**Six-rotor training drone: product brief**

**Who and why**
- A rental firm hires heavy multirotors to flying schools for pilot and instructor licences. Trainees land hard, break propellers and pack in a hurry.
- About 200 a year.

**What it must do**
- Carry a 10 kg payload slung underneath, up to 300 mm wide and 250 mm tall.
- Hover for 30 minutes without payload, at 2,100 W. Charging in the field is planned on that.
- Give at least twice its loaded weight in thrust, to recover from mistakes.
- Take a fully loaded landing at 1.5 m/s without damage.
- Show its nose clearly at a distance.

**Handling**
- Two people lift it: at most 27 kg with batteries, without payload.
- It packs without tools into a van bay of 1.35 x 1.35 m, 0.7 m high, with its propellers on.
- Batteries change without tools and with the payload in place.
- A broken blade or leg is changed at the field with hand tools.

**Must fit**
- The fleet's lithium packs: 44.4 V, 15 Ah, 3.7 kg, 195 x 122 x 72 mm, with shrouded XT90 plugs.

**Environment and safety**
- Outdoors in dust, sun and dew; not flown in rain.
- No live contact may be exposed on an unplugged pack or an empty socket.
- Screws and bearings in ISO sizes, so that depots can buy spares.

**Cost**
- A middle-priced product. Cheap repair matters more than the lowest first price.

**Maker**
- A general equipment maker with its own machining, sheet-metal and assembly shops. Regular suppliers cover casting, forging, extrusion, moulding, forming, printing, springs, rubber and electronics. It has no source of carbon-fibre composite.

---

**1. Start from loaded weight.** The mass budget is 21.3 kg with batteries. With aluminium plates and tubes my estimate is 24.2 kg, so I size for 34.2 kg with payload. That is 336 N, or 56 N a rotor. Each rotor is to give 150 N at full thrust, 900 N in all, or 2.7 times the weight.

**2. Six 762 mm propellers, 825 mm from the centre.** Neighbouring rotors are then also 825 mm apart, which leaves 63 mm between discs. Each is driven directly. Full thrust takes an estimated 5.5 N m at 4,200 rpm. Loaded hover takes about 2 N m at 2,600 rpm, inside the motor's rated 2.5 N m. At 100 rpm/V a motor gives 0.095 N m/A, so full thrust draws 58 A from an 80 A controller. Two 6901 bearings carry the shaft; the upper outer ring floats on a wave washer, which preloads both.

**3. Arms that fold sideways.** Folding down loses: with the hinge 29 mm under the tube's axis, a pod would reach 510 − 29 − 450 − 45 = −14 mm, below the floor. Pull-off arms leave six loose pieces and six power connectors to handle at every packing. Folded sideways by 105°, the pods lie within a 1.19 m circle, with the blades laid back along the arms.

**4. A fold lock that shows whether it is shut.** Full thrust bends the joint with 150 N x 0.45 m = 67.5 N m. Over the butt face's 24 mm radius that is 2.8 kN, shared by the hinge and the lock.
- A screwed collar can be left half turned. I choose a lever whose hardened roller passes over a hook and rests 6.5° past dead centre, so load holds it shut.
- A moulded catch then snaps onto a stud; squeezing its two prongs frees it.
- The hinge is a 6 mm shoulder screw in bronze bushes. At 1.4 kN in double shear it sees 25 MPa. The harder case is a folded arm: a 100 N shove at its pod puts up to 6 kN on the screw, or 106 MPa.
- A disc spring gives the friction that holds a folded arm.

**5. Two thin plates, far apart.** The arm brings about 96 N m into its root clamp. Two 2 mm plates, 48 mm between their middles, take it as 2 kN each way. One 4 mm plate weighs the same but has about 1/430 of the bending stiffness. Six M4 screws a face hold each clamp. The plates are 7075.

The arm tubes are 6061, 40 x 1.5 mm. At the dowel hole inside the clamp the nominal stress is 63 MPa; tripled at the hole's edge it is about 190 MPa, under the alloy's 240 MPa yield. Fatigue at that hole has still to be worked out. Carbon would save about 1.7 kg over all plates and tubes, but we have no source.

**6. Batteries in a drawer.** Thirty minutes at 2,100 W needs 1,050 Wh. One pack holds 666 Wh and lasts 19 minutes; two hold 1,332 Wh. Packs on top would sit where the controller and canopy belong. Packs hung from below would be blocked by the payload. So both stand side by side on a tray that slides out at the tail.
- Acetal runners, 8 mm thick, run in 8.5 mm grooves. Tapered noses and flared mouths find each other.
- A spring plunger locks the tray home and catches it again 180 mm out.

**7. The payload bypasses the bay's panels.** It hangs from four M4 threads in two 16 x 8 mm cross bars, which stand under the bay's posts. I estimate 17 g in a loaded landing at 1.5 m/s, so each bolt carries 10 x 17 x 9.81 / 4 = 417 N. At the threaded hole a bar sees 417 N x 35 mm / 128 mm³ = 114 MPa; the packs' share brings it to about 145 MPa. Tripled at the hole, as above, that passes 6061's 240 MPa, so the bars must become thicker before release. The tray's 7075 floor is the hardest-worked sheet, at an estimated 285 MPa.

**8. Legs as spares.** Four 22 x 1.5 mm struts in 7075 splay out to a 640 mm track. Their sockets are bolted through both plates, with a box web between. In a much harder landing the struts bend. Four cross bolts at the sockets free a skid with its two struts; opening a tee then frees the bent one.

**9. Blades as spares.** Each swings on a shoulder bolt between acetal washers, so a ground strike can turn it aside. One bolt and its lock nut free it. Blades are paired within 0.1 g, so both are changed. Glass-filled nylon suits the rate of breakage.

**10. No current across an empty socket.** Each pack has its own tail socket, 175 A fuse and electronic switch. At full thrust each gives 6 x 58 / 2 = 174 A, for ten seconds at most; the flight controller then holds it to 90 A. If the packs share unevenly, one can pass its socket's 180 A, so the controller must also cap each at that. A switch that is off passes current only from pack to rail. It sits in the plus lead: in the minus lead it would leave an empty socket's plus pin tied to the rail, at up to 50 V while the other pack is plugged in. This takes a module built for the plus side. I allow it 1 mA of leakage, which a 10 kΩ resistor drains to the rail's minus, so the pin stays within 1 mA x 10 kΩ = 10 V. The fuse sits in the minus lead; the frame is tied to neither pole, so the fuse still breaks a short between them. Two power leads and a signal lead run inside each arm, with two loose turns in the stub for the fold.

**11. Nose and heading.** The two nose tubes are red. The satellite receiver and compass stand on a mast 240 mm ahead of centre, away from the tail's main leads. The mast draws out by 66 mm. Moving it takes a key, but even drawn out it fits the van bay.

**Making, at 200 a year**
- Centre plates and tray floor: laser-cut sheet, with no forming tools.
- Light bay panels: routed phenolic laminate, with rounded inside corners for the cutter.
- Joints, clamps, pods, hubs and sockets: milled. The fixed joint half is 7075; the moving half and lever, which take pressed pins, are 6061.
- Shafts, bells, bushes and mast foot: turned.
- Tubes: sawn and drilled, with every hole through one wall at a time.
- Blades (1,200 of each hand), tee shells (1,600) and catches (1,200): moulded, since these counts can carry a tool. They need draft.
- Canopy: vacuum-formed ASA on one tool, with 3° of draft. An injection mould for a 488 mm shell would not pay.
- Bought: motor parts, controllers, avionics, bearings, springs, plunger, connectors and screws.

**Assembly and service**
1. Fit posts and spacers to the lower plate.
2. Build each stub with its joint half and clamp, then dowel and screw it down.
3. Add webs and upper plate. Lower the distribution board through the hatch; fit fuses and switches through the service window.
4. Bolt on the legs, then build the bay.
5. Build motors, pods and outer arms aside; pin them to the stubs and fit the locks.
6. Fit avionics, canopy, mast and propellers, then the loaded tray and its plunger.

In service, unplug the packs, pull the plunger and draw the tray; pull it again at the 180 mm catch to take the tray right out, and change the packs there. Fuses need only the canopy off.

**Check against the brief**
- Payload 10 kg: met in flight, at 3 x 145 x 2.7 / 17 = 69 MPa in a bar; not yet in a landing. Room: met, about 300 mm under the bars and 390 mm between the struts.
- Thrust: 2.7 times loaded weight by calculation, for the ten seconds that the sockets allow, and about 1.7 times after that, still above the motors' rated torque; to be tested on a bench. Full thrust takes 42 V before losses, which low packs can't give; twice the weight takes 36 V, to be checked against their sag. The buyer must say whether ten seconds are enough.
- Hover power: missed on estimate. 2,100 W x (24.2/21.3)^1.5 is about 2,540 W.
- Thirty minutes: missed with a usable reserve. 1,332 Wh gives 31 minutes to empty, or 25 with a fifth held back. Aluminium is only part of the cause, since carbon would save about 1.7 kg. To meet both figures 2.9 kg must come out before release, and I can't yet say where. Four fifths of 1,332 Wh would then last barely 30 minutes at 2,100 W, which a hover test must confirm.
- Mass: met, an estimated 24.2 kg against 27 kg; to be weighed.
- Van bay: met, 1.19 m across and 624 mm high with the mast home. Drawn out it makes 690 mm, which leaves only 10 mm.
- Landing at 1.5 m/s: not met until the cross bars are thicker, and then to be tested; the 17 g is an estimate, and at 17 g the pods' own weight would load the arms harder than full thrust does. The tubes bear only 240 / 190 = 1.26 times full thrust, so the arms must be worked out at 17 g before release.
- Tool-free packing and battery change, payload in place: met; all of it works by hand, and the tray leaves above the payload.
- Field repair: met for blades and legs, with keys and spanners.
- Visible nose: to be tested at distance.
- Shrouded packs: met, and the tray is drawn for two of their size. Dead sockets: met by calculation, with at most 10 V and 1 mA at an empty socket; the modules' leakage has to be measured.
- Dust and dew: to be tested. The controllers' potting and the bearings' sealing lips, ordered as 6901-2RS, are the only seals. Sun: the heat in pods and packs has to be worked out.
- ISO sizes: met for bearings and nearly all screws; the shoulder screws and the screws for plastics are catalogue parts.
- Price: not costed.

The saving of 2.9 kg and the thicker cross bars aren't in the model that follows, which can't be released without them.

design.py (build123d, millimetres) builds the pieces and their assembly, and ends with product, the parts list, where each made piece names the folder of its shop programs. Its other words: bodies: what moves as one, the first standing still; joins: how the copies of a body hold; joints: a tree, each at 0 in the pose drawn; stops: copies that meet at the end of a range; cables: drawn only; order: each copy with the way it comes from, and how far; show: about six seconds of the product at work; limbs: a latch, tab or flap that bends as part of its piece; carries: the load of its use; yearly: how many are made in a year; spec: the ratings, loads, sizes and flows of such a product; drives: what moves each axis; tools: tool points with their payload; balances: it walks, flies, swims or balances. Part 1 of 4:

FILE: design.py
import functools
import math

from build123d import *


# The nose is +y. Arms count anticlockwise from +x; heights marked _Z in the body, joints and pods are from the arms' axis.
SPAN, HEIGHT, POD_D = 1740, 690, 90
ARM_Z = 510
ROTOR_R, FOLD_R = (SPAN - POD_D) / 2, 375
ARM_ANGLES = [60 * k for k in range(6)]
RED_ARMS, BLACK_ARMS = (1, 2), (0, 3, 4, 5)
CW_ARMS, CCW_ARMS = (0, 2, 4), (1, 3, 5)
HUB_ANGLES = (85, 87, 92, 94, 96, 79)
TUBE_D, TUBE_WALL = 40, 1.5
CLEAR = {2.5: 2.9, 3: 3.4, 4: 4.5}
PITCH = {2.5: 0.45, 3: 0.5, 4: 0.7, 5: 0.8, 6: 1, 8: 1}
PIN_D, PIN_L, PIN_PRESS, PIN_SLIP, PIN_IN = 3, 6, 2.98, 3.1, 30  # dowels that clock the outer tubes
DISC_D, DISC_BORE = 12.5, 6.2  # disc springs to DIN 2093
LAMINATE_T = 3

# Centre plates and root clamps
PLATE_T, PLATE_GAP = 2, 46
PLATE_IN, PLATE_OUT = PLATE_GAP / 2, PLATE_GAP / 2 + PLATE_T
PLATE_FLAT, PLATE_TIP, PLATE_LOBE, PLATE_FOOT, PLATE_CORNER = 184, 211, 31, 57, 6
CLAMP_R, CLAMP_L, CLAMP_W, CLAMP_BORE, CLAMP_STOP, CLAMP_SPLIT = 160, 46, 44, 40.1, 3, 1.5
CLAMP_SCREW_XS, CLAMP_SCREW_Y, CLAMP_THREAD = (6, 23, 40), 17.5, 7.5  # six screws a face hand the arm's 96 N m to the plates, 2 kN each way
CLAMP_EAR, CLAMP_EAR_H, CLAMP_BOLT_XS, CLAMP_BOLT_Y = 30, 12, (12, 34), 26
ROOT_PIN_D, ROOT_PIN_L, ROOT_PIN_PRESS, ROOT_PIN_SLIP, ROOT_PIN_XS = 4, 8, 3.98, 4.15, (10, 32)  # they clock the stub in its clamp and the clamp on the lower plate
STUB_R = CLAMP_R + CLAMP_STOP
WINDOW_R, WINDOW_L, WINDOW_W = 116, 60, 30
SERVICE_SIZE, SERVICE_Y, SERVICE_ARMS = (102, 66), -115, (4, 5)  # fuses and inlet modules are fitted, wired and changed through this window, which replaces two arms' windows
SIGNAL_R = 62
WEB_W, WEB_WALL = 35, 1.5  # box webs hand the struts' moments to both plates
HATCH_D, HATCH_POST_R, HATCH_SIZE, HATCH_LEG_W = 146, 84, (76, 80), 22  # the board and the arms' plugs are reached under the controller's plate
HATCH_TOP = PLATE_OUT + LAMINATE_T

# Canopy: a six-lobed skirt, measured at its rim, under nearly flat shoulders and a round dome
CANOPY_RIM, CANOPY_WALL, CANOPY_DRAFT, CANOPY_SKIRT_OVER, ARCH_W = -28, 1.4, 3, 12, 47
CANOPY_FLAT, CANOPY_TIP, CANOPY_LOBE, CANOPY_FOOT, CANOPY_TIP_R, CANOPY_FOOT_R, CANOPY_EDGE_R = 194, 244, 34, 54, 14, 40, 8
SHOULDER_Z, SHOULDER_SLOPE, DOME_R, DOME_SLOPE, DOME_TOP, DOME_FOOT_R, DOME_CROWN_R = 44, 4.5, 105, 48, 95, 20, 55
SKIRT_LEAN = math.tan(math.radians(CANOPY_DRAFT))
CANOPY_LUG_SIZE, CANOPY_LUG_R, CANOPY_LUG_BACK, CANOPY_LUG_ASIDE, BOND = (20, 12), 177, 5, 15, 0.05  # four lugs are bonded inside the skirt, and screwed from below to the lower plate
CANOPY_LUG_L = CANOPY_FLAT + SKIRT_LEAN * (CANOPY_RIM + PLATE_IN - CANOPY_LUG_SIZE[1] / 2) - CANOPY_WALL - BOND - CANOPY_LUG_R
POST_D, POST_THREAD = 8, 8

# Fold joint, from the butt face; +y is the hinge's side
FOLD_OPEN, HINGE_Y, KNUCKLE_R, KNUCKLE_H, LUG_L, EAR_TOP, HEAD_L, BACK_R = 105, 29, 8, 21, 14, 20, 14, 4
# Folded, the wall between the ears meets the back of the knuckle. A shove of 100 N at the pod puts 6 kN on the pin.
EAR_FLOOR, EAR_WALL, EAR_PLAY, EAR_ROOT_R = 20, 8.5, 0.5, 2.5
TUBE_STOP, SLEEVE_STOP, WAY_D, JOINT_WAY_D, WAY_CHAMFER = 8, 12, 36, 34, 1
FIXED_L, FIXED_R, FIXED_W, FIXED_BORE, BLEND_R, END_CHAMFER = 66, 24, 47, 40.2, 10, 1.5
PINCH_XS, PINCH_Z, BOSS_L, BOSS_W, BOSS_TOP, BOSS_R, BOSS_LEDGE, SLIT_W, SLIT_END = (-57, -35), 24.7, 8, 20, 28, 3, 21.9, 2, -17
SIDE_SCREW_XS, BAND_SEAM_XS, SEAM_W, SEAM_DEPTH = (-25, -52), (-33, -44), 2, 0.5
SLEEVE_R, SLEEVE_L, SLEEVE_END_R, COLLAR_R, MOVING_L, MOVING_BORE, HEAD_BLEND_R = 27.5, 65, 5, 22, 69, 40.2, 5
HOLLOW_D, HOLLOW_L, HOLLOW_XS = 51, 16, (22, 45)  # the sleeve is hollowed between three bonded lands
BUSH_D, BUSH_SEAT, BUSH_BORE, BUSH_L, BUSH_FLANGE_D, BUSH_FLANGE_T = 7.97, 8, 6.03, 10, 12.5, 1  # bonded, so that the knuckle bears no hoop stress
# The hinge's nut is tightened on the screw's shoulder. One disc spring under the upper ear, squeezed by 0.2 mm, presses with 600 N, and its 0.8 N m of friction holds the folded arm.
HINGE_D, HINGE_THREAD, HINGE_DISC_T, HINGE_DISC_H, HINGE_SQUEEZE = 6, 8, 0.7, 1, 0.2
FLANGE_Z, HINGE_SHOULDER = KNUCKLE_H / 2 + BUSH_FLANGE_T, 2 * EAR_TOP
EAR_ROOF = FLANGE_Z + HINGE_DISC_H - HINGE_SQUEEZE
LEVER_OPEN, LEVER_X, LEVER_Y, LEVER_R, LEVER_H, LEVER_OUT, LEVER_EDGE_R, TAIL_R, CATCH_SCREW_X = 50, 5, -31, 5.5, 28, -40.5, 2, 7, -57
# The lock is a toggle. The lever's roller rides over the crown of the hook and comes to rest on the fixed half's side, 6.5 degrees past dead centre; at full thrust it carries 1.4 kN.
# A buffer in the hook's face, squeezed by 0.5 mm, takes up the pins' play and keeps the roller on the crown.
HOOK_H, HOOK_R, HOOK_OUT, HOOK_TIP_R, HOOK_ROOT_R, FORK_GAP, FORK_FLOOR, CHEEK_END, LEVER_ROOT_R, LEVER_PIN_D = 14, 12, -36.5, 3, 4.2, 14.4, -37.5, -24, 3.5, 4
ROLLER_D, ROLLER_BORE, ROLLER_ARM = 10, 4.1, 22
BUFFER_D, BUFFER_T, BUFFER_Y, BUFFER_SEAT_D, BUFFER_SEAT = 8, 3, -30, 9.5, 2.5
OVER_CENTRE = -FIXED_W / 2 - ROLLER_D / 2 - LEVER_Y
ROLLER_AT = (-math.sqrt(ROLLER_ARM ** 2 - OVER_CENTRE ** 2), OVER_CENTRE)
CROWN_X = LEVER_X + ROLLER_AT[0] + math.sqrt((HOOK_R + ROLLER_D / 2) ** 2 - OVER_CENTRE ** 2)
# Open, the edge of the lever's heel meets the lug; the heel's root is a round that runs through this edge.
HEEL_EDGE = Vector(((LEVER_Y - FORK_FLOOR) * math.cos(math.radians(LEVER_OPEN)) + HOOK_OUT - LEVER_Y) / math.sin(math.radians(LEVER_OPEN)), FORK_FLOOR - LEVER_Y)
HEEL_TURN = math.acos((HEEL_EDGE.length ** 2 + LEVER_R * (LEVER_R + 2 * LEVER_ROOT_R)) / (2 * HEEL_EDGE.length * (LEVER_R + LEVER_ROOT_R)))
HEEL_X = (LEVER_R + LEVER_ROOT_R) * math.cos(math.atan2(HEEL_EDGE.Y, HEEL_EDGE.X) + HEEL_TURN) - LEVER_ROOT_R
# The safety catch works like a clothes peg: its two bowed prongs rock on a thin bridge, and their jaws snap under the head of a stud that the lever covers. Squeezed together, they let go.
CATCH_W, PRONG_T, PRONG_Z, PRONG_X, PRONG_RISE_R, PRONG_RISE, PRONG_BOW_R, PRONG_BOW = 8, 3, 12.5, -45, 10, 50, 21, 92
PRONG_ROOT, BRIDGE_X, BRIDGE_T, CATCH_HUB_D, CATCH_RIB, CATCH_PEG_X, CATCH_PEG_D, CATCH_PEG_L, CATCH_SCREW_L, CATCH_OPEN = 5, -48, 2, 6.5, 3, -42, 2.5, 1.8, 10, 8
JAW_X, JAW_L, JAW_T, JAW_Z, CATCH_PLAY = -32, 6, 3.3, 5.7, 0.2
CATCH_Y = FORK_FLOOR + CATCH_PLAY + CATCH_W
CATCH_STUD_L, CATCH_NECK_Z, CATCH_HEAD_Y, CATCH_LEAD_IN = 8, 5.5, CATCH_Y - JAW_T - CATCH_PLAY, 1.8

# Motor pod, from the rotor's axis; the arm comes from -x
CUP_TOP, CUP_BOTTOM, CUP_CHAMFER, CHAMFER_END = 10, -17, 9, 60
BASE_Z, BASE_D, CUP_ROOM_R, CUP_STEP_Z, CUP_WELL_R, CUP_FLOOR = 6, 86, 42, -7, 35, -14.5
MOTOR_BOLT_R, MOTOR_BOSS_R, MOTOR_HEAD_Z, COUNTERBORE_D = 37, 4.5, -10, 6.4
MOTOR_BOLT_ANGLES = (45, 135, 225, 315)
NECK_START, NECK_END, TUBE_END, NECK_R, NECK_W, NECK_FLANGE, NECK_BLEND, NECK_SPLIT = -96, -46.5, -50, 22.5, 56, 6, 7.5, 1
NECK_SCREWS = [(x, y) for x in (-89, -78) for y in (24.5, -24.5)]
SPOT_W, PASSAGE_W, LAMP_X, LAMP_STEM = 6, 24, -39, 8
DRAIN_D, DRAIN_X, STEP_R = 4, -27, 4.5  # STEP_R rounds the corners in cup and bell
BASE_T, BASE_RECESS_D, BASE_RECESS, VENT_D, VENT_R = 4, 67, 1.5, 12, 25
POST_OD, POST_SHOULDER_D, POST_TOP, POST_BORE = 30, 33, 32, 21
STATOR_D, STATOR_Z, STATOR_H, SLOTS, POLES, AIR_GAP = 81, 15, 15, 36, 42, 0.5
BEARING_BORE, BEARING_D, BEARING_SEAT, BEARING_W, BEARING_SPLIT = 12, 24, 23.99, 6, 15.8  # 6901-2RS in an M7 seat
BEARING_ZS = (BASE_Z + BASE_RECESS, POST_TOP - BEARING_W)
BEARING_SLIP, WAVE_GAP, WAVE_H, WAVE_T, WAVE_D, WAVE_BORE = 24.02, 1, 1.4, 0.3, 23.5, 19.5  # the upper outer ring floats on a wave washer, which preloads both bearings
BELL_D, RING_BORE, RING_Z, RING_TOP = 88, 85, 11.5, 36
BELL_UNDER, BELL_RIM, BELL_TOP, BELL_BOSS_D, BELL_PIP_D = 34, 38.5, 42, 42, 15
BELL_POCKET_RS, BELL_POCKET_Z, BELL_VANE, BELL_VENT_D, BELL_VENT_R = (21, 39), 37.2, 3, 5, 26  # the rotor is balanced with putty in these pockets
SKIRT_Z, SKIRT_R = STATOR_Z + STATOR_H, STATOR_D / 2 + AIR_GAP  # the bell's skirt carries the flux ring, and the magnets stop on it
SHAFT_D, SHAFT_PRESS_D, SHAFT_HEAD_D, SHAFT_HEAD_T, SHAFT_THREAD, RETAINER_D, RETAINER_BORE, RETAINER_T = 12, 12.04, 16, 3, 10, 15, 5.5, 2
SHAFT_FOOT, JOURNAL_D = BEARING_ZS[0] + 0.6, 11.99  # the shaft ends short of the narrowest pair of rings, and the bell draws out of its bearings
SPACER_BORE, SPACER_L = 12.1, BEARING_ZS[1] - BEARING_ZS[0] - BEARING_W  # the shaft's screw clamps the inner rings on this spacer, and not through the balls
ESC_D, ESC_H, ESC_FLAT = 62, 12, -20
PHASE_PLUG_SIZE, PHASE_PLUG_Y, PHASE_PITCH = (22, 18, 8), -19, 5  # MR60

# Propeller
PROP_D, PIVOT_R, HUB_BOLT_CIRCLE, HUB_BOSS_D, HUB_BOSS_T, HUB_BAR_T, EYE_D, EYE_T = 762, 35, 31, 40, 7, 6, 28, 8
WASHER_D, WASHER_T, STRAP_T, STRAP_WAIST, PIVOT_D, PIVOT_HOLE = 26, 1, 3, 14, 6, 6.2
BLADE_LEAD, BLADE_LAG, STOWED = 150, 120, 90  # how far a blade swings until it meets strap or hub; how far blades and arms swing for the road
EYE_GROOVE_RS, EYE_WEB = (6, 11.2), 3.5
HUB_TOP = BELL_TOP + HUB_BOSS_T + HUB_BAR_T
BLADE_Z = HUB_TOP + WASHER_T + EYE_T / 2
STRAP_Z = BLADE_Z + EYE_T / 2 + WASHER_T
# The blade's nut seats on the bolt's shoulder; two disc springs under the head, squeezed by 0.6 mm, press the root with 150 N.
BLADE_DISC_T, BLADE_DISC_H, BLADE_SQUEEZE = 0.35, 0.8, 0.6
BLADE_HEAD_Z = STRAP_Z + STRAP_T + 2 * BLADE_DISC_H - BLADE_SQUEEZE
BLADE_SHOULDER, BLADE_THREAD = round(BLADE_HEAD_Z - HUB_TOP + HUB_BAR_T), 8
# Blade: radius, leading edge, trailing edge, thickness, pitch angle, height of the leading edge, camber. A pair lifts 55 N at 2600 rpm on 2 N m, and 150 N at 4200 rpm on 5.5 N m.
# Blades are weighed and paired within 0.1 g. The neck blends into the eye and bears 33 MPa at full speed; warm and damp, the blade is stable in twist to 5200 rpm.
BLADE = [(41, 12, -12, 6, 0, 0, 0), (52, 13, -13, 6, 0, 0, 0), (64, 14, -18, 6, 8, 1.8, 0.6), (82, 18, -28, 6, 17, 5, 1.7), (102, 20, -34, 5.6, 19, 5.5, 2.5),
         (130, 20, -33, 5.2, 17, 5.5, 2.6), (175, 19, -30, 4.8, 13.5, 5, 2.4), (225, 17, -27, 4.2, 11.5, 5, 2.1), (280, 15, -23, 3.3, 10, 5, 1.8),
         (335, 12, -18, 2.4, 8.5, 5, 1.4), (368, 8, -14, 1.8, 8, 5, 1), (PROP_D / 2, 1, -10, 1.4, 8, 4, 0.5)]
EDGE_LAND = 0.9
SHANK_RS, SHANK_FILLET = (56, 90), 0.8  # the blade's neck is a flat bar, and becomes an aerofoil between these radii

# Landing gear
TRACK, SKID_L, LEG_D, LEG_WALL, STRUT_Y, SPLAY = 640, 580, 22, 1.5, 67, 21.5  # the tubes take a loaded landing at 1.5 m/s
CAP_D, CAP_L, CAP_END, CAP_BORE, CAP_GROOVES = 32, 48, 6, 21.6, (27, 36)
BAY_TOP = ARM_Z - PLATE_OUT
LEG_REACH = (BAY_TOP - CAP_D / 2) / math.cos(math.radians(SPLAY))
SOCKET_X = TRACK / 2 - LEG_REACH * math.sin(math.radians(SPLAY))
SOCKET_W, SOCKET_FLANGE, SOCKET_L, SOCKET_D, SOCKET_FLATS, SOCKET_BORE, SOCKET_FLOOR = 40, 12, 45, 28, 25.5, 22.2, 7
SOCKET_BOLTS, SOCKET_PITCH, SOCKET_SHIFT, SOCKET_THREAD = (20, 37), 27, 1, 11.5  # four bolts hold each socket through both plates
SOCKET_XS, SOCKET_Y = [SOCKET_SHIFT + s * SOCKET_PITCH / 2 for s in (-1, 1)], SOCKET_PITCH / 2
STRUT_L = LEG_REACH - SOCKET_FLOOR - LEG_D / 2
TEE_WALL, TEE_L, TEE_H, TEE_SPLIT, TEE_EAR_D, TEE_EAR_T, TEE_PAD_Z = 3, 40, 48, 1, 8, 4.5, 14.5
TEE_BOLT_Y = 28  # a cross bolt holds the strut in its tee
TEE_EARS, TEE_SKID_XS = [(x, 41) for x in (17.5, -17.5)], (13, -13)
TEE_PADS = [*[(x, 0) for x in TEE_SKID_XS], (0, TEE_BOLT_Y)]
TEE_SCREW_L, TEE_PILOT_D, TEE_BOSS_D = 12, 2.4, 6

# Battery bay; heights from the floor
BAY_W, BAY_L, BAY_BOTTOM, PANEL_T, BAR = 224, 270, 308, 2, 10
BAY_FLOOR_TOP = BAY_BOTTOM + LAMINATE_T
BAY_IN = BAY_W / 2 - PANEL_T
BAY_POST_X, BAY_POST_Y, BAY_POST_THREAD = BAY_IN - BAR / 2, 115, 10
BAY_POSTS = [(x, y) for x in (BAY_POST_X, -BAY_POST_X) for y in (BAY_POST_Y, -BAY_POST_Y)]
SIDE_SCREW_ZS, FRONT_SCREW_ZS = (328, 394, 460), (350, 450)
# Posts and rails stand on two cross bars, and four M4 bolts hang the payload from these. A loaded landing at 1.5 m/s gives 17 g, and 145 MPa in a bar; the floor carries nothing.
CROSS_L, CROSS_W, CROSS_T, PAYLOAD_X = 2 * BAY_IN - 1, 16, 8, 70
CROSS_Z, CROSS_YS = BAY_FLOOR_TOP - CROSS_T, (BAY_POST_Y, -BAY_POST_Y)
FRONT_Y = BAY_POST_Y + BAR / 2
RIM_W, RIM_SILL, RIM_LINTEL, RIM_GAP = 8.5, 7, 10, 3  # the tail is open, inside a narrow rim
RIM_POST_L, RIM_POST_THREAD = BAY_L / 2 - LAMINATE_T - FRONT_Y, 6
RAIL, RAIL_L, GROOVE_W, GROOVE_DEPTH, RAIL_SCREW_IN, FLOOR_SCREW_YS = 12, 252, 8.5, 4.2, 2, (60, -60)
RAIL_SCREW_YS = CROSS_YS + FLOOR_SCREW_YS
RAIL_X, RAIL_Z = BAY_IN - BAR - RAIL / 2, BAY_FLOOR_TOP + RAIL / 2
LATCH_Y, LATCH_PIN_D, LATCH_STROKE, LATCH_D, LATCH_THREAD_D = -89, 4, 5, 10, 8
RUNNER_W, RUNNER_T, RUNNER_L, RUNNER_GRIP, RUNNER_SCREW_X, RUNNER_SCREW_YS = 17, 8, 258, 4, -3, (-105, 0, 105)
RUNNER_X = RAIL_X - RAIL / 2 + RUNNER_GRIP - RUNNER_W / 2
FLARE, FLARE_L, NOSE_L, NOSE_T, NOSE_IN = 0.9, 6, 15, 3, 5  # the tray finds its rails from 3 mm high, low or aside
OUT_STOP, RAMP_L = 180, 14  # the latch catches the drawn tray here, until it is pulled again
TRAY_W, TRAY_L, TRAY_TOP, TRAY_TRAVEL, TRAY_TAPER, TRAY_WINDOW = 175, BAY_L - 2 * LAMINATE_T, 473, 270, 22, (128, 72)
TRAY_Z = RAIL_Z + RUNNER_T / 2
DECK_Z = TRAY_Z + PLATE_T
PACK_W, PACK_L, PACK_H, PACK_Y, PACK_BLOCK, BLOCK_Y = 72, 195, 122, 11, (26, 30, 20), -78
PAD_T, PAD_L, PAD_Y, BUMPER_T = 2, 60, 66, 5  # foam under the packs and at both their ends
PACK_TOP = DECK_Z + PAD_T + PACK_H
BAR_L, BAR_FLOOR_X, BAR_WALL_X, WALL_W, WALL_T = 76, 30, 16, 76, 3
WALL_Y = PACK_Y + PACK_L / 2 + BUMPER_T + WALL_T
FACE_W, FACE_Y = 2 * (BAY_IN - BAR) - 2, PACK_Y - PACK_L / 2 - BUMPER_T  # the tray's plain face stands deep in the bay's mouth
BAR_YS = (FACE_Y - LAMINATE_T - BAR / 2, WALL_Y + BAR / 2)
GRIP_Y, GRIP_SIZE = -117, (64, 16)  # the finger slot in the floor's lip is level with the runners, so that a pull doesn't cock the tray
STAY_W, STAY_T, STAY_Z, STAY_SCREW_X = 16, 6, 468, 4  # the tray is carried by this stay, 18 mm over the packs
STAY_L = WALL_Y - WALL_T - FACE_Y
BELT_W, BELT_T, BELT_YS = 25, 1.5, (PACK_Y - 48, PACK_Y + 48)
PARK_Y, PARK_Z = 85, 340  # unplugged, each pack's plug lies against its side; plugged in, its leads, about 270 and 290 mm long, pass over the tray's face

# Electrics
BOARD_FLAT, BOARD_T, BOARD_POST_L, BOARD_HOLE_R, BOARD_HOLE_D = 60, 2, 10, 58, 3.2
BOARD_HOLE_ANGLES, AUX_Y = (30, 150, 210, 330), -58
PLUS_POST, MINUS_POST = (29, -2), (10, -22)  # each inlet's two bolted terminals
TERMINAL_W, TERMINAL_H, TERMINAL_PINS, TERMINAL_PITCH, TERMINAL_HOLE = 16, 14, 6, 2.54, 1.5  # press-fit brass terminal, M8, 36 pins, 320 A
FUSE_SIZE, FUSE_AT, FUSE_STUD_Y, INLET_SIZE, INLET_AT, INLET_STUD_Y = (22, 60, 10), (12.5, SERVICE_Y), 15, (22, 40, 10), (36, SERVICE_Y), 13
FUSE_SCREW_Y, INLET_SCREW_Y, UNIT_THREAD = 24, 6, 5  # each is held by two screws from below
STUD_D, STUD_H, STUD_NUT, STUD_NUT_H = 5, 9, 8, 6  # M5 studs with their nuts, for the leads' ring lugs
BOARD_Z = -PLATE_IN + BOARD_POST_L
PLUG_R, PLUG_PIN_R, PLUG_SIZE, PLUG_PITCH, PLUG_HOLE = 42, 44.5, (28, 15.5, 8.2), 7.2, 2.7  # XT60
CONTROLLER_SIZE, DAMPER_T, MODULE_SIZE, MODULE_AT, RECEIVER_SIZE, RECEIVER_R = (46, 72, 18), 3, (26, 40, 12), (70, -85), (24, 40, 10), 110
TAIL_T, PANEL_W, PANEL_BEND_R, PANEL_FLANGE, PANEL_SCREW_X, PANEL_SCREW_Y = 3, 108, 4, 18, 30, 11
XT_X, XT_Z, XT_FLANGE, XT_BODY, XT_PITCH, XT_SCREW_X = 34.5, -16, (34, 14, 7), (22, 11), 11, 14.2  # XT90 panel socket
XT_MOUTH, XT_DEPTH, XT_PIN_D, XT_PIN_BACK, XT_PLUG_L = (20, 9), 10, 4.5, 2, 22  # XT90
STATUS_SIZE, STATUS_Z, STATUS_LEAD_Z, LEAD_HOLE = (34, 40, 11), -4, 4, 8
MAST_Y, MAST_D, MAST_GRIP, TONGUE_W, TONGUE_END = 240, 5, 10, 60, 17
GPS_TOP, GPS_D, GPS_T, SEAT_D, SEAT_NECK_D, SEAT_T, SEAT_L = 624, 48, 13, 26, 10, 2, 14
# The mast stands pushed home in its foot; drawn out, it gives the overall height. The clamp screw bears on a flat, which keeps the compass's heading and stops the mast at both ends.
MAST_RISE, MAST_GUIDE, MAST_FLAT, MAST_CLAMP_D, MAST_CLAMP_L, MAST_CLAMP_IN = HEIGHT - GPS_TOP, 18, 1.7, 3, 8, 7
FOOT_D, FOOT_L, FOOT_FLANGE_D, FOOT_FLANGE_T, FOOT_BORE, FOOT_WAY_D, FOOT_SCREW_XS = 14, 44, 30, 6, 5.1, 6, (11, -11)
MAST_PIN_D, MAST_PIN_L, MAST_PIN_PRESS, MAST_PIN_SLIP = 2, 10, 1.98, 2.1  # a dowel clocks the seat on the mast
GPS_SCREW_XS, GPS_THREAD = (10, -10), 7.5
MAST_Z, MAST_CLAMP_Z = FOOT_L - PLATE_IN - MAST_GUIDE - MAST_RISE, FOOT_L - PLATE_IN - MAST_CLAMP_IN
SEAT_Z = GPS_TOP - ARM_Z - GPS_T - SEAT_L
MAST_L = SEAT_Z + MAST_GRIP - MAST_Z
MAST_FLAT_ZS = (MAST_CLAMP_Z - MAST_Z - MAST_RISE - MAST_CLAMP_D / 2, MAST_CLAMP_Z - MAST_Z + MAST_CLAMP_D / 2)

UP, DOWN = (Align.CENTER, Align.CENTER, Align.MIN), (Align.CENTER, Align.CENTER, Align.MAX)


def turned(point, angle):
    c, s = math.cos(math.radians(angle)), math.sin(math.radians(angle))
    return (point[0] * c - point[1] * s, point[0] * s + point[1] * c, *point[2:])


def facing(point, way):
    """A place at the point whose z looks that way."""
    return Location(Plane(origin=point, z_dir=way))


def rounded(*corners):
    """A flat face through corners (x, y, radius)."""
    face = Face(Wire.make_polygon([c[:2] for c in corners]))
    for x, y, radius in corners:
        if radius:
            face = face.fillet_2d(radius, [face.vertices().sort_by_distance((x, y, 0))[0]])
    return face if face.normal_at().Z > 0 else -face


def nearest(vertices, points):
    return [vertices.sort_by_distance((x, y, 0))[0] for x, y in points]


def revolved(profile):
    """A turned body about z, from its profile (radius, height)."""
    with BuildPart() as body:
        with BuildSketch(Plane.XZ):
            add(rounded(*[(r, z, 0) for r, z in profile]))
        revolve(axis=Axis.Z)
    return body.part


def smoothed(rows, steps=2):
    """Rows on the cubic B-spline that the given ones steer; it starts on the first and ends on the last."""
    beyond = lambda a, b: [2 * u - v for u, v in zip(a, b)]
    net, out = [beyond(rows[0], rows[1]), *rows, beyond(rows[-1], rows[-2])], []
    for i in range(len(rows) - 1):
        for t in [k / steps for k in range(steps)]:
            share = ((1 - t) ** 3, 3 * t ** 3 - 6 * t * t + 4, -3 * t ** 3 + 3 * t * t + 3 * t + 1, t ** 3)
            out.append([sum(w * v for w, v in zip(share, column)) / 6 for column in zip(*net[i:i + 4])])
    return [*out, list(rows[-1])]


# Hole patterns of the plates
CLAMP_SCREWS = [(x, y) for x in CLAMP_SCREW_XS for y in (CLAMP_SCREW_Y, -CLAMP_SCREW_Y)]
ROOT_SCREWS = [turned((CLAMP_R + x, y), a) for a in ARM_ANGLES for x, y in CLAMP_SCREWS]
ROOT_PINS = [turned((CLAMP_R + x, 0), a) for a in ARM_ANGLES for x in ROOT_PIN_XS]
QUARTERS = [(sx, sy) for sx in (1, -1) for sy in (1, -1)]
WEBS = [turned((SOCKET_X + SOCKET_SHIFT, y), angle) for angle in (0, 180) for y in (STRUT_Y, -STRUT_Y)]
WEB_BOLTS = [(x + sx * SOCKET_PITCH / 2, y + sy * SOCKET_PITCH / 2) for x, y in WEBS for sx, sy in QUARTERS]
BOARD_HOLES = [turned((BOARD_HOLE_R, 0), a) for a in BOARD_HOLE_ANGLES]
HATCH_POSTS = [turned((HATCH_POST_R, 0), a) for a in BOARD_HOLE_ANGLES]
CANOPY_LUGS = [Rot(0, 0, a) * Pos(CANOPY_LUG_R, s * CANOPY_LUG_ASIDE, 0) for a, s in zip(BOARD_HOLE_ANGLES, (1, -1, 1, -1))]
UNIT_SCREWS = [(sx * x, y + sy * dy) for (x, y), dy in ((FUSE_AT, FUSE_SCREW_Y), (INLET_AT, INLET_SCREW_Y)) for sx, sy in QUARTERS]
FOOT_SCREWS = [(x, MAST_Y) for x in FOOT_SCREW_XS]
PANEL_SCREWS = [(x, PANEL_SCREW_Y - PLATE_FLAT) for x in (PANEL_SCREW_X, -PANEL_SCREW_X)]
RAIL_SCREWS, FLOOR_SCREWS = ([(s * (RAIL_X + RAIL_SCREW_IN), y) for s in (1, -1) for y in ys] for ys in (CROSS_YS, FLOOR_SCREW_YS))
RUNNER_SCREWS = [(s * (RUNNER_X + RUNNER_SCREW_X), y) for s in (1, -1) for y in RUNNER_SCREW_YS]
BAR_SCREWS = [(x, y) for y in BAR_YS for x in (BAR_FLOOR_X, -BAR_FLOOR_X)]
MOTOR_BOLTS = [turned((MOTOR_BOLT_R, 0), a) for a in MOTOR_BOLT_ANGLES]
HUB_BOLTS = [turned((HUB_BOLT_CIRCLE / 2, 0), 45 + 90 * k) for k in range(4)]
PIVOTS = [(PIVOT_R, 0), (-PIVOT_R, 0)]


# ---------------------------------------------------------------- centre body
def plate_outline(tongue):
    corners = []
    for angle in ARM_ANGLES:
        foot = turned((PLATE_FLAT, -PLATE_FOOT), 30)
        lobe = [(foot[0], -foot[1]), (PLATE_TIP, -PLATE_LOBE), (PLATE_TIP, PLATE_LOBE), foot]
        corners += [(*turned(p, angle), PLATE_CORNER) for p in lobe]
        if tongue and angle == 60:
            half, end = TONGUE_W / 2, MAST_Y + TONGUE_END
            corners += [(half, PLATE_FLAT, 4), (half, end, TONGUE_END), (-half, end, TONGUE_END), (-half, PLATE_FLAT, 4)]
    return rounded(*corners)


def make_lower_plate():
    with BuildPart() as plate:
        with BuildSketch():
            add(plate_outline(tongue=True))
            with PolarLocations(WINDOW_R, len(ARM_ANGLES)):
                SlotOverall(WINDOW_L, WINDOW_W, mode=Mode.SUBTRACT)
        extrude(amount=PLATE_T)
        with Locations(*ROOT_SCREWS, *WEB_BOLTS, *BAY_POSTS):
            Hole(CLEAR[4] / 2)
        with Locations(*BOARD_HOLES, *HATCH_POSTS, *CANOPY_LUGS, *UNIT_SCREWS, *FOOT_SCREWS):
            Hole(CLEAR[3] / 2)
        with Locations(*ROOT_PINS):
            Hole(ROOT_PIN_SLIP / 2)
        with Locations((0, MAST_Y)):
            Hole(FOOT_WAY_D / 2)
    return plate.part


def make_upper_plate():
    with BuildPart() as plate:
        with BuildSketch():
            add(plate_outline(tongue=False))
            with Locations(*[Rot(0, 0, angle) * Pos(WINDOW_R, 0) for k, angle in enumerate(ARM_ANGLES) if k not in SERVICE_ARMS]):
                SlotOverall(WINDOW_L, WINDOW_W, mode=Mode.SUBTRACT)
            with Locations((0, SERVICE_Y)):
                RectangleRounded(*SERVICE_SIZE, 2 * PLATE_CORNER, mode=Mode.SUBTRACT)
            Circle(HATCH_D / 2, mode=Mode.SUBTRACT)
            with Locations(*CANOPY_LUGS), Locations((-CANOPY_LUG_BACK - 1.5, 0)):  # the canopy's lugs pass here
                RectangleRounded(CANOPY_LUG_SIZE[0], CANOPY_LUG_SIZE[0] + 3, 2, align=(Align.MIN, Align.CENTER), mode=Mode.SUBTRACT)
        extrude(amount=PLATE_T)
        with Locations(*ROOT_SCREWS, *WEB_BOLTS):
            Hole(CLEAR[4] / 2)
        with Locations(*HATCH_POSTS, *PANEL_SCREWS):
            Hole(CLEAR[3] / 2)
    return plate.part


def make_controller_plate():
    """It bridges the hatch on four legs; the leads come up between them."""
    angle, half, end, (x, y) = BOARD_HOLE_ANGLES[0], HATCH_LEG_W / 2, HATCH_POST_R + POST_D, (size / 2 for size in HATCH_SIZE)
    slope, aside = math.tan(math.radians(angle)), half / math.cos(math.radians(angle))
    quarter = [(x, x * slope - aside, PLATE_CORNER), *[(*turned((end, side), angle), PLATE_CORNER) for side in (-half, half)], ((y - aside) / slope, y, PLATE_CORNER)]
    front = [*quarter, *[(-u, v, r) for u, v, r in reversed(quarter)]]
    with BuildPart() as plate:
        with BuildSketch():
            add(rounded(*front, *[(-u, -v, r) for u, v, r in front]))
        extrude(amount=LAMINATE_T)
        with Locations(*HATCH_POSTS):
            Hole(CLEAR[3] / 2)
    return plate.part


def make_root_clamp():
    """A slit block that fills the gap between the plates; x runs out along the tube from its inner end."""
    with BuildPart() as clamp:
        with BuildSketch(Plane.YZ):
            Rectangle(CLAMP_W, PLATE_GAP)
            Rectangle(CLAMP_EAR, CLAMP_EAR_H, align=(Align.MIN, Align.CENTER))
        extrude(amount=CLAMP_L)
        with Locations(facing((CLAMP_L, 0, 0), (1, 0, 0))):
            CounterSinkHole(CLAMP_BORE / 2, CLAMP_BORE / 2 + 0.5, CLAMP_L - CLAMP_STOP, 90)
            Hole(WAY_D / 2)
        Box(CLAMP_L, CLAMP_EAR, CLAMP_SPLIT, align=(Align.MIN, Align.MIN, Align.CENTER), mode=Mode.SUBTRACT)
        with Locations(*[(x, CLAMP_BOLT_Y) for x in CLAMP_BOLT_XS]):
            Cylinder(CLEAR[4] / 2, CLAMP_EAR_H / 2, align=UP, mode=Mode.SUBTRACT)
            Hole(2, CLAMP_EAR_H / 2)
        with Locations(*[facing((x, y, s * PLATE_IN), (0, 0, s)) for x, y in CLAMP_SCREWS for s in (1, -1)]):
            Hole(2, CLAMP_THREAD)
            Hole(1.65, CLAMP_THREAD + 1.5)
        with Locations(*[(x, 0) for x in ROOT_PIN_XS]):
            Cylinder(ROOT_PIN_PRESS / 2, PLATE_IN, align=DOWN, mode=Mode.SUBTRACT)
    return clamp.part


def tube(diameter, wall, length, holes=()):
    """A tube along x from 0; holes are (x, the side's direction, diameter), each through one wall."""
    with BuildPart() as piece:
        with BuildSketch(Plane.YZ):
            Circle(diameter / 2)
            Circle(diameter / 2 - wall, mode=Mode.SUBTRACT)
        extrude(amount=length)
        for x, way, size in holes:
            with Locations(facing((x, 0, 0), way)):
                Cylinder(size / 2, diameter, align=UP, mode=Mode.SUBTRACT)
    return piece.part


STUB_L, OUTER_L, SKID_TUBE_L = FOLD_R - TUBE_STOP - STUB_R, ROTOR_R + TUBE_END - FOLD_R - SLEEVE_STOP, SKID_L - 2 * CAP_END
STUB_HOLES = [*[(x - CLAMP_STOP, (0, 0, -1), ROOT_PIN_SLIP) for x in ROOT_PIN_XS], *[(FOLD_R + x - STUB_R, (0, 1, 0), 4.2) for x in SIDE_SCREW_XS]]
OUTER_HOLES = [(x, (0, 0, -1), PIN_SLIP) for x in (PIN_IN, OUTER_L - PIN_IN)]
STRUT_HOLES = [*[(w - SOCKET_FLOOR, (0, s, 0), CLEAR[3]) for w in SOCKET_BOLTS for s in (1, -1)], *[(LEG_REACH - SOCKET_FLOOR - TEE_BOLT_Y, (0, 0, s), CLEAR[3]) for s in (1, -1)]]
SKID_HOLES = [(SKID_TUBE_L / 2 + y + x, (0, 0, s), CLEAR[3]) for y in (STRUT_Y, -STRUT_Y) for x in TEE_SKID_XS for s in (1, -1)]


def make_stub_tube():
    return tube(TUBE_D, TUBE_WALL, STUB_L, STUB_HOLES)


def make_outer_tube():
    return tube(TUBE_D, TUBE_WALL, OUTER_L, OUTER_HOLES)


def make_strut_web():
    """A length of square tube; the socket's four bolts pass in its corners."""
    with BuildPart() as web:
        with BuildSketch():
            Rectangle(WEB_W, WEB_W)
            Rectangle(WEB_W - 2 * WEB_WALL, WEB_W - 2 * WEB_WALL, mode=Mode.SUBTRACT)
        extrude(amount=PLATE_IN, both=True)
    return web.part


def make_plate_spacer():
    with BuildPart() as post:
        Cylinder(POST_D / 2, PLATE_GAP, align=UP)
        chamfer(post.edges().filter_by(GeomType.CIRCLE), 0.3)
        with Locations(facing((0, 0, PLATE_GAP), (0, 0, 1)), facing((0, 0, 0), (0, 0, -1))):
            Hole(1.5, POST_THREAD)
            Hole(1.25, POST_THREAD + 2)
    return post.part


def make_canopy_lug():
    """About the middle of its thread; its outer end leans with the skirt."""
    wide, half = CANOPY_LUG_SIZE[0], CANOPY_LUG_SIZE[1] / 2
    with BuildPart() as lug:
        with BuildSketch(Plane.XZ):
            add(rounded((-CANOPY_LUG_BACK, -half, 0), (CANOPY_LUG_L + SKIRT_LEAN * half, -half, 0), (CANOPY_LUG_L - SKIRT_LEAN * half, half, 0), (-CANOPY_LUG_BACK, half, 0)))
        extrude(amount=wide / 2, both=True)
        Hole(1.5)
    return lug.part


def canopy_plan(inset):
    corners = []
    for angle in ARM_ANGLES:
        foot = turned((CANOPY_FLAT, -CANOPY_FOOT), 30)
        lobe = [(foot[0], -foot[1], CANOPY_FOOT_R), (CANOPY_TIP, -CANOPY_LOBE, CANOPY_TIP_R), (CANOPY_TIP, CANOPY_LOBE, CANOPY_TIP_R), (*foot, CANOPY_FOOT_R)]
        corners += [turned(corner, angle) for corner in lobe]
    return Face(rounded(*corners).outer_wire().offset_2d(-inset))


def canopy_crown(wall):
    """Half a section through the dome and the shoulders (radius, height)."""
    out, low = CANOPY_TIP + 20, CANOPY_RIM - 2 * CANOPY_SKIRT_OVER
    crown = DOME_R - (DOME_TOP - SHOULDER_Z) / math.tan(math.radians(DOME_SLOPE))
    edge = SHOULDER_Z - (out - DOME_R) * math.tan(math.radians(SHOULDER_SLOPE))
    half = [(crown, DOME_TOP, DOME_CROWN_R), (DOME_R, SHOULDER_Z, DOME_FOOT_R), (out, edge, 0), (out, low, 0)]
    section = rounded(*half, *[(-r, z, radius) for r, z, radius in reversed(half)])
    return split(Face(section.outer_wire().offset_2d(-wall)) if wall else section, Plane.YZ, mode=Mode.PRIVATE)


@functools.cache
def canopy_body(wall=0):
    """The canopy's outside as a solid, or with a wall the room within it; both run on below the rim."""
    with BuildPart() as body:
        with BuildSketch(Plane.XY.offset(CANOPY_RIM - CANOPY_SKIRT_OVER)):
            add(canopy_plan(wall - SKIRT_LEAN * CANOPY_SKIRT_OVER))
        extrude(amount=DOME_TOP - CANOPY_RIM + 2 * CANOPY_SKIRT_OVER, taper=CANOPY_DRAFT)
        with BuildSketch(Plane.XZ.rotated((0, 0, 30))):
            add(canopy_crown(wall))
        revolve(axis=Axis.Z, mode=Mode.INTERSECT)
        fillet(body.edges().filter_by(lambda edge: min(v.Z for v in edge.vertices()) > 0 and min(math.hypot(v.X, v.Y) for v in edge.vertices()) > PLATE_FLAT), CANOPY_EDGE_R - wall)
    return body.part


# Notches in the skirt: the way that they face, their width and their top. The antenna's lead passes the one at the nose, so that the canopy lifts off alone.
NOTCHES = [(270, 2 * XT_X + XT_FLANGE[0] + 2, XT_Z + XT_FLANGE[1] / 2 + 1), (270, STATUS_SIZE[0] + 2, STATUS_Z + STATUS_SIZE[1] / 2 + 1), (90, TONGUE_W + 4, 6 - PLATE_IN)]


def make_canopy():
    across = lambda angle, r: Plane(origin=turned((r, 0, 0), angle), x_dir=turned((0, 1, 0), angle), z_dir=turned((1, 0, 0), angle))
    with BuildPart() as canopy:
        add(canopy_body())
        split(bisect_by=Plane.XY.offset(CANOPY_RIM))
        add(canopy_body(CANOPY_WALL), mode=Mode.SUBTRACT)
        with BuildSketch(*[across(angle, PLATE_TIP) for angle in ARM_ANGLES]):
            with Locations((0, -ARCH_W / 2)):
                SlotCenterToCenter(ARCH_W, ARCH_W, rotation=90)
        extrude(amount=40, mode=Mode.SUBTRACT)
        for angle, width, top in NOTCHES:
            with Locations(across(angle, PLATE_FLAT).location * Pos(0, top)):
                Box(width, 60, 30, align=(Align.CENTER, Align.MAX, Align.MIN), mode=Mode.SUBTRACT)
    return canopy.part


def make_socket_panel():
    """Its inner face stands on y = 0, and its flange lies under the upper plate."""
    top, outer = PLATE_IN, PANEL_BEND_R + TAIL_T
    with BuildPart() as panel:
        with BuildSketch(Plane.YZ):
            add(rounded((0, -PLATE_OUT, 0), (0, top - TAIL_T, PANEL_BEND_R), (PANEL_FLANGE, top - TAIL_T, 0), (PANEL_FLANGE, top, 0), (-TAIL_T, top, outer), (-TAIL_T, -PLATE_OUT, 0)))
        extrude(amount=PANEL_W / 2, both=True)
        with BuildSketch(Plane.XZ):
            with Locations((XT_X, XT_Z), (-XT_X, XT_Z)):
                RectangleRounded(XT_BODY[0] + 0.4, XT_BODY[1] + 0.4, 1)
                with Locations((XT_SCREW_X, 0), (-XT_SCREW_X, 0)):
                    Circle(1.25)
            with Locations((0, STATUS_LEAD_Z)):
                Circle(LEAD_HOLE / 2)
        extrude(amount=TAIL_T, mode=Mode.SUBTRACT)
        with Locations(*[(x, PANEL_SCREW_Y, top) for x, _ in PANEL_SCREWS]):
            Hole(1.5, TAIL_T)
    return panel.part


def make_distribution_board():
    with BuildPart() as board:
        with BuildSketch() as outline:
            RegularPolygon(BOARD_FLAT, 6, major_radius=False, rotation=30)
            fillet(outline.vertices(), PLATE_CORNER)
        extrude(amount=BOARD_T)
        with Locations(*BOARD_HOLES):
            Hole(BOARD_HOLE_D / 2)
        with Locations(*[turned((PLUG_PIN_R, s * PLUG_PITCH / 2), angle) for angle in ARM_ANGLES for s in (1, -1)]):
            Hole(PLUG_HOLE / 2)
        with Locations(*[(s * x, y) for s in (1, -1) for x, y in (PLUS_POST, MINUS_POST)]), GridLocations(TERMINAL_PITCH, TERMINAL_PITCH, TERMINAL_PINS, TERMINAL_PINS):
            Hole(TERMINAL_HOLE / 2)
    return board.part


def make_damping_pad():
    with BuildPart() as pad:
        with BuildSketch():
            RectangleRounded(CONTROLLER_SIZE[0] - 4, CONTROLLER_SIZE[1] - 4, 4)
        extrude(amount=DAMPER_T)
    return pad.part


def make_mast_foot():
    r, flange, way, bore, guide = FOOT_D / 2, FOOT_FLANGE_D / 2, FOOT_WAY_D / 2, FOOT_BORE / 2, FOOT_L - MAST_GUIDE
    with BuildPart() as foot:
        add(revolved([(way, 0), (flange, 0), (flange, FOOT_FLANGE_T), (r, FOOT_FLANGE_T), (r, FOOT_L - 2), (r - 2, FOOT_L), (bore, FOOT_L), (bore, guide), (way, guide - 0.3)]))
        with Locations(*[(x, 0) for x in FOOT_SCREW_XS]):
            Hole(1.5)
        with Locations(facing((0, r, FOOT_L - MAST_CLAMP_IN), (0, 1, 0))):
            Hole(MAST_CLAMP_D / 2, r)
    return foot.part


def make_mast():
    low, high = MAST_FLAT_ZS
    with BuildPart() as mast:
        Cylinder(MAST_D / 2, MAST_L, align=UP)
        with Locations((0, MAST_FLAT, low)):
            Box(MAST_D, MAST_D, high - low, align=(Align.CENTER, Align.MIN, Align.MIN), mode=Mode.SUBTRACT)
        with Locations(facing((0, 0, MAST_L - MAST_GRIP / 2), (0, 1, 0))):
            Hole(MAST_PIN_SLIP / 2)
    return mast.part


def make_mast_seat():
    r, neck = SEAT_NECK_D / 2, SEAT_L - SEAT_T
    with BuildPart() as seat:
        add(revolved([(0, 0), (r - 1, 0), (r, 1), (r, neck - 2), (r + 2, neck), (SEAT_D / 2, neck), (SEAT_D / 2, SEAT_L), (0, SEAT_L)]))
        with Locations(facing((0, 0, 0), (0, 0, -1))):
            Hole(MAST_D / 2 + 0.05, MAST_GRIP)
        with Locations(facing((0, 0, MAST_GRIP / 2), (0, 1, 0))):
            Hole(MAST_PIN_PRESS / 2)
        with Locations(*[(x, 0) for x in GPS_SCREW_XS]):
            Hole(CLEAR[2.5] / 2)
    return seat.part


# ---------------------------------------------------------------- fold joint
def blended(*strips, radius=BLEND_R):
    """Across a joint half (y, z): its round body, and the strips (width, angle) that stand out of it, blended at their roots."""
    with BuildSketch() as section:
        Circle(FIXED_R)
        for width, angle in strips:
            with Locations(Rot(0, 0, angle)):
                Rectangle(2 * FIXED_R, width, align=(Align.MIN, Align.CENTER))
        if strips:
            fillet(section.vertices().filter_by(lambda v: abs(math.hypot(v.X, v.Y) - FIXED_R) < 0.01 and abs(v.Y) > 0.01), radius)
    return section.sketch


def fixed_section():
    """Across the fixed half (y, z): round, with a narrow flat for the side screws and one under the lever."""
    with BuildSketch() as section:
        add(blended((HOOK_H, 180)))
        Rectangle(FIXED_W, 2 * FIXED_W, mode=Mode.INTERSECT)
    return section.sketch

def knuckle_plan():
    """The knuckle from above. Its back is the tangent that the edge of the ears' wall meets when the arm is folded."""
    edge = turned((EAR_WALL, KNUCKLE_R), FOLD_OPEN)
    normal = math.degrees(math.atan2(edge[1], edge[0]) - math.acos(KNUCKLE_R / math.hypot(*edge)))
    x, y = turned((KNUCKLE_R, 0), normal)
    back = y + (x + LUG_L) / math.tan(math.radians(normal))
    with BuildSketch() as plan:
        add(rounded((0, 0, 0), (0, HINGE_Y, 0), (x, HINGE_Y + y, 0), (-LUG_L, HINGE_Y + back, BACK_R), (-LUG_L, 0, 0)))
        with Locations((0, HINGE_Y)):
            Circle(KNUCKLE_R)
    return plan.sketch


def hook_plan():
    """The hook from above, on a strip of the fixed half's side."""
    side = -FIXED_W / 2
    with BuildSketch() as plan:
        with Locations((CROWN_X, LEVER_Y)):
            Circle(HOOK_R)
        with Locations((0, HOOK_OUT)):
            Rectangle(FIXED_L, side + 1 - HOOK_OUT, align=(Align.MAX, Align.MIN), mode=Mode.INTERSECT)
        with Locations((0, side)):
            Rectangle(-CHEEK_END, 1, align=(Align.MAX, Align.MIN))
        for y, radius in ((HOOK_OUT, HOOK_TIP_R), (side, HOOK_ROOT_R)):
            fillet(nearest(plan.vertices(), [(-HOOK_R, y)]), radius)
    return plan.sketch


def stud_plan():
    """The catch's stud from above, on a strip of the same side."""
    side, half, foot = -FIXED_W / 2, CATCH_STUD_L / 2, CATCH_STUD_L / 2 + HOOK_ROOT_R + 1
    flank = [(half, HOOK_OUT, 0), (half, side, HOOK_ROOT_R), (foot, side, 0), (foot, side + 1, 0)]
    return rounded(*[(JAW_X + x, y, r) for x, y, r in flank], *[(JAW_X - x, y, r) for x, y, r in reversed(flank)])


def make_fixed_joint():
    side, head = FIXED_W / 2, HOOK_H / 2
    with BuildPart() as joint:
        with BuildSketch(Plane.YZ):
            add(blended((KNUCKLE_H, 0)))
        extrude(amount=-LUG_L)
        with BuildSketch():
            add(knuckle_plan())
        extrude(amount=FIXED_R, both=True, mode=Mode.INTERSECT)
        with BuildSketch(Plane.YZ):
            add(fixed_section())
        extrude(amount=-FIXED_L)
        with Locations(*[facing((0, HINGE_Y, s * KNUCKLE_H / 2), (0, 0, s)) for s in (1, -1)]):  # room for the ears
            Cylinder(KNUCKLE_R + EAR_PLAY, FIXED_R, align=UP, mode=Mode.SUBTRACT)
        with Locations((0, HINGE_Y)):
            Cylinder(KNUCKLE_R, KNUCKLE_H)
        with Locations(*[(x, 0) for x in PINCH_XS]):
            add(pinch_ribs())
        with Locations(*[(x, side) for x in BAND_SEAM_XS]):  # the band between the two screws
            Box(SEAM_W, 2 * SEAM_DEPTH, FIXED_R, mode=Mode.SUBTRACT)
        with BuildSketch():
            add(hook_plan())
        extrude(amount=head, both=True)
        with BuildSketch():
            add(stud_plan())
        extrude(amount=CATCH_NECK_Z, both=True)
        with BuildSketch(Plane.YZ.offset(JAW_X)):  # the stud's head, with a lead-in
            upper = [(CATCH_HEAD_Y, head), (HOOK_OUT + CATCH_LEAD_IN, head), (HOOK_OUT, head - CATCH_LEAD_IN)]
            add(rounded(*[(y, z, 0) for y, z in upper], *[(y, -z, 0) for y, z in reversed(upper)]))
        extrude(amount=CATCH_STUD_L / 2, both=True)
        with BuildSketch():  # the inner end's edge
            add(rounded((-FIXED_L, FIXED_R - END_CHAMFER, 0), (2 * END_CHAMFER - FIXED_L, FIXED_R + END_CHAMFER, 0), (-FIXED_L, FIXED_R + END_CHAMFER, 0)))
        revolve(axis=Axis.X, mode=Mode.SUBTRACT)
        with Locations(facing((-FIXED_L, 0, 0), (-1, 0, 0))):
            CounterSinkHole(FIXED_BORE / 2, FIXED_BORE / 2 + 0.5, FIXED_L - TUBE_STOP, 90)
        with Locations(facing((0, 0, 0), (1, 0, 0))):
            CounterSinkHole(JOINT_WAY_D / 2, JOINT_WAY_D / 2 + WAY_CHAMFER, TUBE_STOP + 1, 90)
        with BuildSketch():
            with Locations((SLIT_END - FIXED_L / 2, 0)):
                SlotCenterToCenter(FIXED_L, SLIT_W)
        extrude(amount=FIXED_W, both=True, mode=Mode.SUBTRACT)
        with Locations(*[facing((x, 0, z), (0, -1, 0)) for x in PINCH_XS for z in (PINCH_Z, -PINCH_Z)]):
            Cylinder(CLEAR[3] / 2, BOSS_W / 2, align=UP, mode=Mode.SUBTRACT)
            Hole(1.5, BOSS_W / 2)
        with Locations(*[facing((x, side, 0), (0, 1, 0)) for x in SIDE_SCREW_XS]):
            Hole(2, side / 2)
        with Locations((0, HINGE_Y)):
            Hole(BUSH_SEAT / 2)
        with Locations(facing((0, BUFFER_Y, 0), (1, 0, 0))):
            Hole(BUFFER_SEAT_D / 2, BUFFER_SEAT)
    return joint.part


def pinch_ribs():
    """A round-topped rib above and below the fixed half, with a seat for the pinch screw's head."""
    with BuildPart(mode=Mode.PRIVATE) as ribs:
        with BuildSketch(Plane.YZ):
            add(blended((BOSS_W, 90), (BOSS_W, 270)))
            with Locations((0, 0)):
                Rectangle(FIXED_W - 2, 2 * BOSS_LEDGE, mode=Mode.INTERSECT)
        extrude(amount=BOSS_L / 2, both=True)
        with BuildSketch(Plane.XZ):
            RectangleRounded(BOSS_L, 2 * BOSS_TOP, BOSS_R)
        extrude(amount=BOSS_W / 2, both=True)
    return ribs.part


def make_moving_joint():
    out = HINGE_Y + KNUCKLE_R
    with BuildPart() as joint:
        with BuildSketch(Plane.YZ):
            add(blended((2 * EAR_TOP, 0), (HOOK_H, 180), radius=HEAD_BLEND_R))
        extrude(amount=HEAD_L)
        with BuildSketch():  # the ears' block and the lever's lug have rounded backs
            add(rounded((0, out, 0), (0, HOOK_OUT, 0), (HEAD_L, HOOK_OUT, BACK_R), (HEAD_L, out, BACK_R)))
        extrude(amount=FIXED_R + 1, both=True, mode=Mode.INTERSECT)
        with BuildSketch():
            add(rounded((HEAD_L, 0, 0), (MOVING_L, 0, 0), (MOVING_L, COLLAR_R, 0), (SLEEVE_L, COLLAR_R, 0), (SLEEVE_L, SLEEVE_R, SLEEVE_END_R), (HEAD_L, SLEEVE_R, 0)))
            with Locations(*[(x, 0) for x in HOLLOW_XS]):
                Rectangle(HOLLOW_L, HOLLOW_D / 2, align=(Align.MIN, Align.MIN), mode=Mode.SUBTRACT)
        revolve(axis=Axis.X)
        with Locations((0, HINGE_Y)):
            Cylinder(KNUCKLE_R, 2 * EAR_TOP)
        with BuildSketch(Plane.YZ):
            add(rounded((EAR_FLOOR, EAR_ROOF, EAR_ROOT_R), (EAR_FLOOR, -FLANGE_Z, EAR_ROOT_R), (out + 1, -FLANGE_Z, 0), (out + 1, EAR_ROOF, 0)))
        extrude(amount=EAR_WALL, both=True, mode=Mode.SUBTRACT)
        with Locations(*[facing((x, 0, 0), (1, 0, 0)) for x in HOLLOW_XS]):  # lead-ins to the inner lands
            CounterSinkHole(MOVING_BORE / 2, MOVING_BORE / 2 + 0.5, 1, 90)
        with Locations(facing((MOVING_L, 0, 0), (1, 0, 0))):
            CounterSinkHole(MOVING_BORE / 2, MOVING_BORE / 2 + 0.5, MOVING_L - SLEEVE_STOP, 90)
        with Locations(facing((0, 0, 0), (-1, 0, 0))):
            CounterSinkHole(JOINT_WAY_D / 2, JOINT_WAY_D / 2 + WAY_CHAMFER, SLEEVE_STOP + 1, 90)
        with Locations((0, HINGE_Y)):
            Hole(HINGE_D / 2)
        with Locations((LEVER_X, LEVER_Y)):
            Hole(LEVER_PIN_D / 2 + 0.015)
        with Locations(facing((SLEEVE_STOP + PIN_IN, 0, -SLEEVE_R), (0, 0, -1))):
            Hole(PIN_PRESS / 2, SLEEVE_R / 2)
    return joint.part


def make_hinge_bush():
    return revolved([(BUSH_BORE / 2, BUSH_FLANGE_T), (BUSH_FLANGE_D / 2, BUSH_FLANGE_T), (BUSH_FLANGE_D / 2, 0), (BUSH_D / 2, 0),
                     (BUSH_D / 2, 0.6 - BUSH_L), (BUSH_D / 2 - 0.3, -BUSH_L), (BUSH_BORE / 2, -BUSH_L)])


def lever_face():
    """The lever from outside (x, z), about its pin: it narrows to a round tail between the catch's prongs."""
    half, shoulder, screw = LEVER_H / 2, BRIDGE_X - LEVER_X, CATCH_SCREW_X - LEVER_X
    lean = math.degrees(math.atan2(half, shoulder - screw) + math.acos(TAIL_R / math.hypot(half, shoulder - screw)))
    tip = screw + TAIL_R / math.cos(math.radians(lean))
    return rounded((2 * LEVER_R, half, 0), (shoulder, half, TAIL_R), (tip, 0, TAIL_R), (shoulder, -half, TAIL_R), (2 * LEVER_R, -half, 0))


def make_lock_lever():
    """A plate with two cheeks that covers the lock, about its pin. The heel of the plate stops it open, and the roller stops it shut."""
    tail, cheek, floor, out, inner = CATCH_SCREW_X - LEVER_X - TAIL_R - 1, CHEEK_END - LEVER_X, FORK_FLOOR - LEVER_Y, LEVER_OUT - LEVER_Y, OVER_CENTRE + ROLLER_D / 2 - 0.5
    with BuildPart() as lever:
        with BuildSketch() as plan:
            add(rounded((0, LEVER_R, 0), (ROLLER_AT[0] / 2, LEVER_R, 10), (ROLLER_AT[0] + 4, inner, 10), (cheek, inner, 8), (cheek, floor, LEVER_ROOT_R), (tail, floor, 0), (tail, out, 0), (HEEL_X, out, 0), (HEEL_X, 0, 0)))
            Circle(LEVER_R)
            fillet(nearest(plan.vertices(), [(HEEL_X, -LEVER_R)]), LEVER_ROOT_R)
        extrude(amount=LEVER_H / 2, both=True)
        with BuildSketch(Plane.XZ):
            add(lever_face())
        extrude(amount=LEVER_H, both=True, mode=Mode.INTERSECT)
        fillet(lever.faces().sort_by(Axis.Y)[0].edges().filter_by(lambda edge: edge.center().X < HEEL_X - 1), LEVER_EDGE_R)
        with Locations((0, floor)):
            Box(-2 * tail, LEVER_H, FORK_GAP, align=(Align.CENTER, Align.MIN, Align.CENTER), mode=Mode.SUBTRACT)
        with Locations((0, 0), ROLLER_AT):
            Hole(LEVER_PIN_D / 2 - 0.01)
        with Locations(facing((CATCH_SCREW_X - LEVER_X, floor, 0), (0, 1, 0))):
            Hole(CLEAR[3] / 2)
        with Locations(facing((CATCH_PEG_X - LEVER_X, floor, 0), (0, 1, 0))):
            Hole(CATCH_PEG_D / 2 + 0.05, CATCH_PEG_L)
    return lever.part


def make_lock_roller():
    with BuildPart() as roller:
        Cylinder(ROLLER_D / 2, HOOK_H)
        chamfer(roller.edges().sort_by(Axis.Z)[-1], 0.3)
        Hole(ROLLER_BORE / 2)
    return roller.part


def make_catch_spring():
    """It lies on its inner face, with x from the butt face; the hub's top bears on the lever's plate, and its peg clocks it there."""
    with BuildPart() as catch:
        with BuildSketch() as plan:
            with BuildLine(mode=Mode.PRIVATE) as middle:
                arm = Line((JAW_X + JAW_L / 2, PRONG_Z), (PRONG_X, PRONG_Z))
                rise = JernArc(arm @ 1, arm % 1, PRONG_RISE_R, -PRONG_RISE)
                bow = JernArc(rise @ 1, rise % 1, PRONG_BOW_R, PRONG_BOW)
            add(Face(middle.wire().offset_2d(PRONG_T / 2)))
            mirror(about=Plane.XZ)
            with Locations((BRIDGE_X, 0)):
                Rectangle(BRIDGE_T, 2 * PRONG_Z)
            with Locations(((CATCH_SCREW_X + CATCH_PEG_X) / 2, 0)):
                SlotCenterToCenter(CATCH_PEG_X - CATCH_SCREW_X + 1, CATCH_RIB)
            fillet(plan.vertices().filter_by(lambda v: abs(abs(v.X - BRIDGE_X) - BRIDGE_T / 2) < 0.01 and abs(v.Y) < PRONG_Z), 0.8)
        extrude(amount=CATCH_W, taper=0.5)
        with BuildSketch():
            with Locations((JAW_X, (PRONG_Z + JAW_Z) / 2), (JAW_X, -(PRONG_Z + JAW_Z) / 2)):
                RectangleRounded(JAW_L - 1, PRONG_Z - JAW_Z, 0.5)
        extrude(amount=JAW_T, taper=0.5)
        with Locations((CATCH_SCREW_X, 0)):
            Cone(CATCH_HUB_D / 2, CATCH_HUB_D / 2 - 0.1, CATCH_W + CATCH_PLAY, align=UP)
            Hole(TEE_PILOT_D / 2)
        with Locations((CATCH_PEG_X, 0, CATCH_W)):
            Cylinder(CATCH_PEG_D / 2, CATCH_PEG_L, align=UP)
    return catch.part
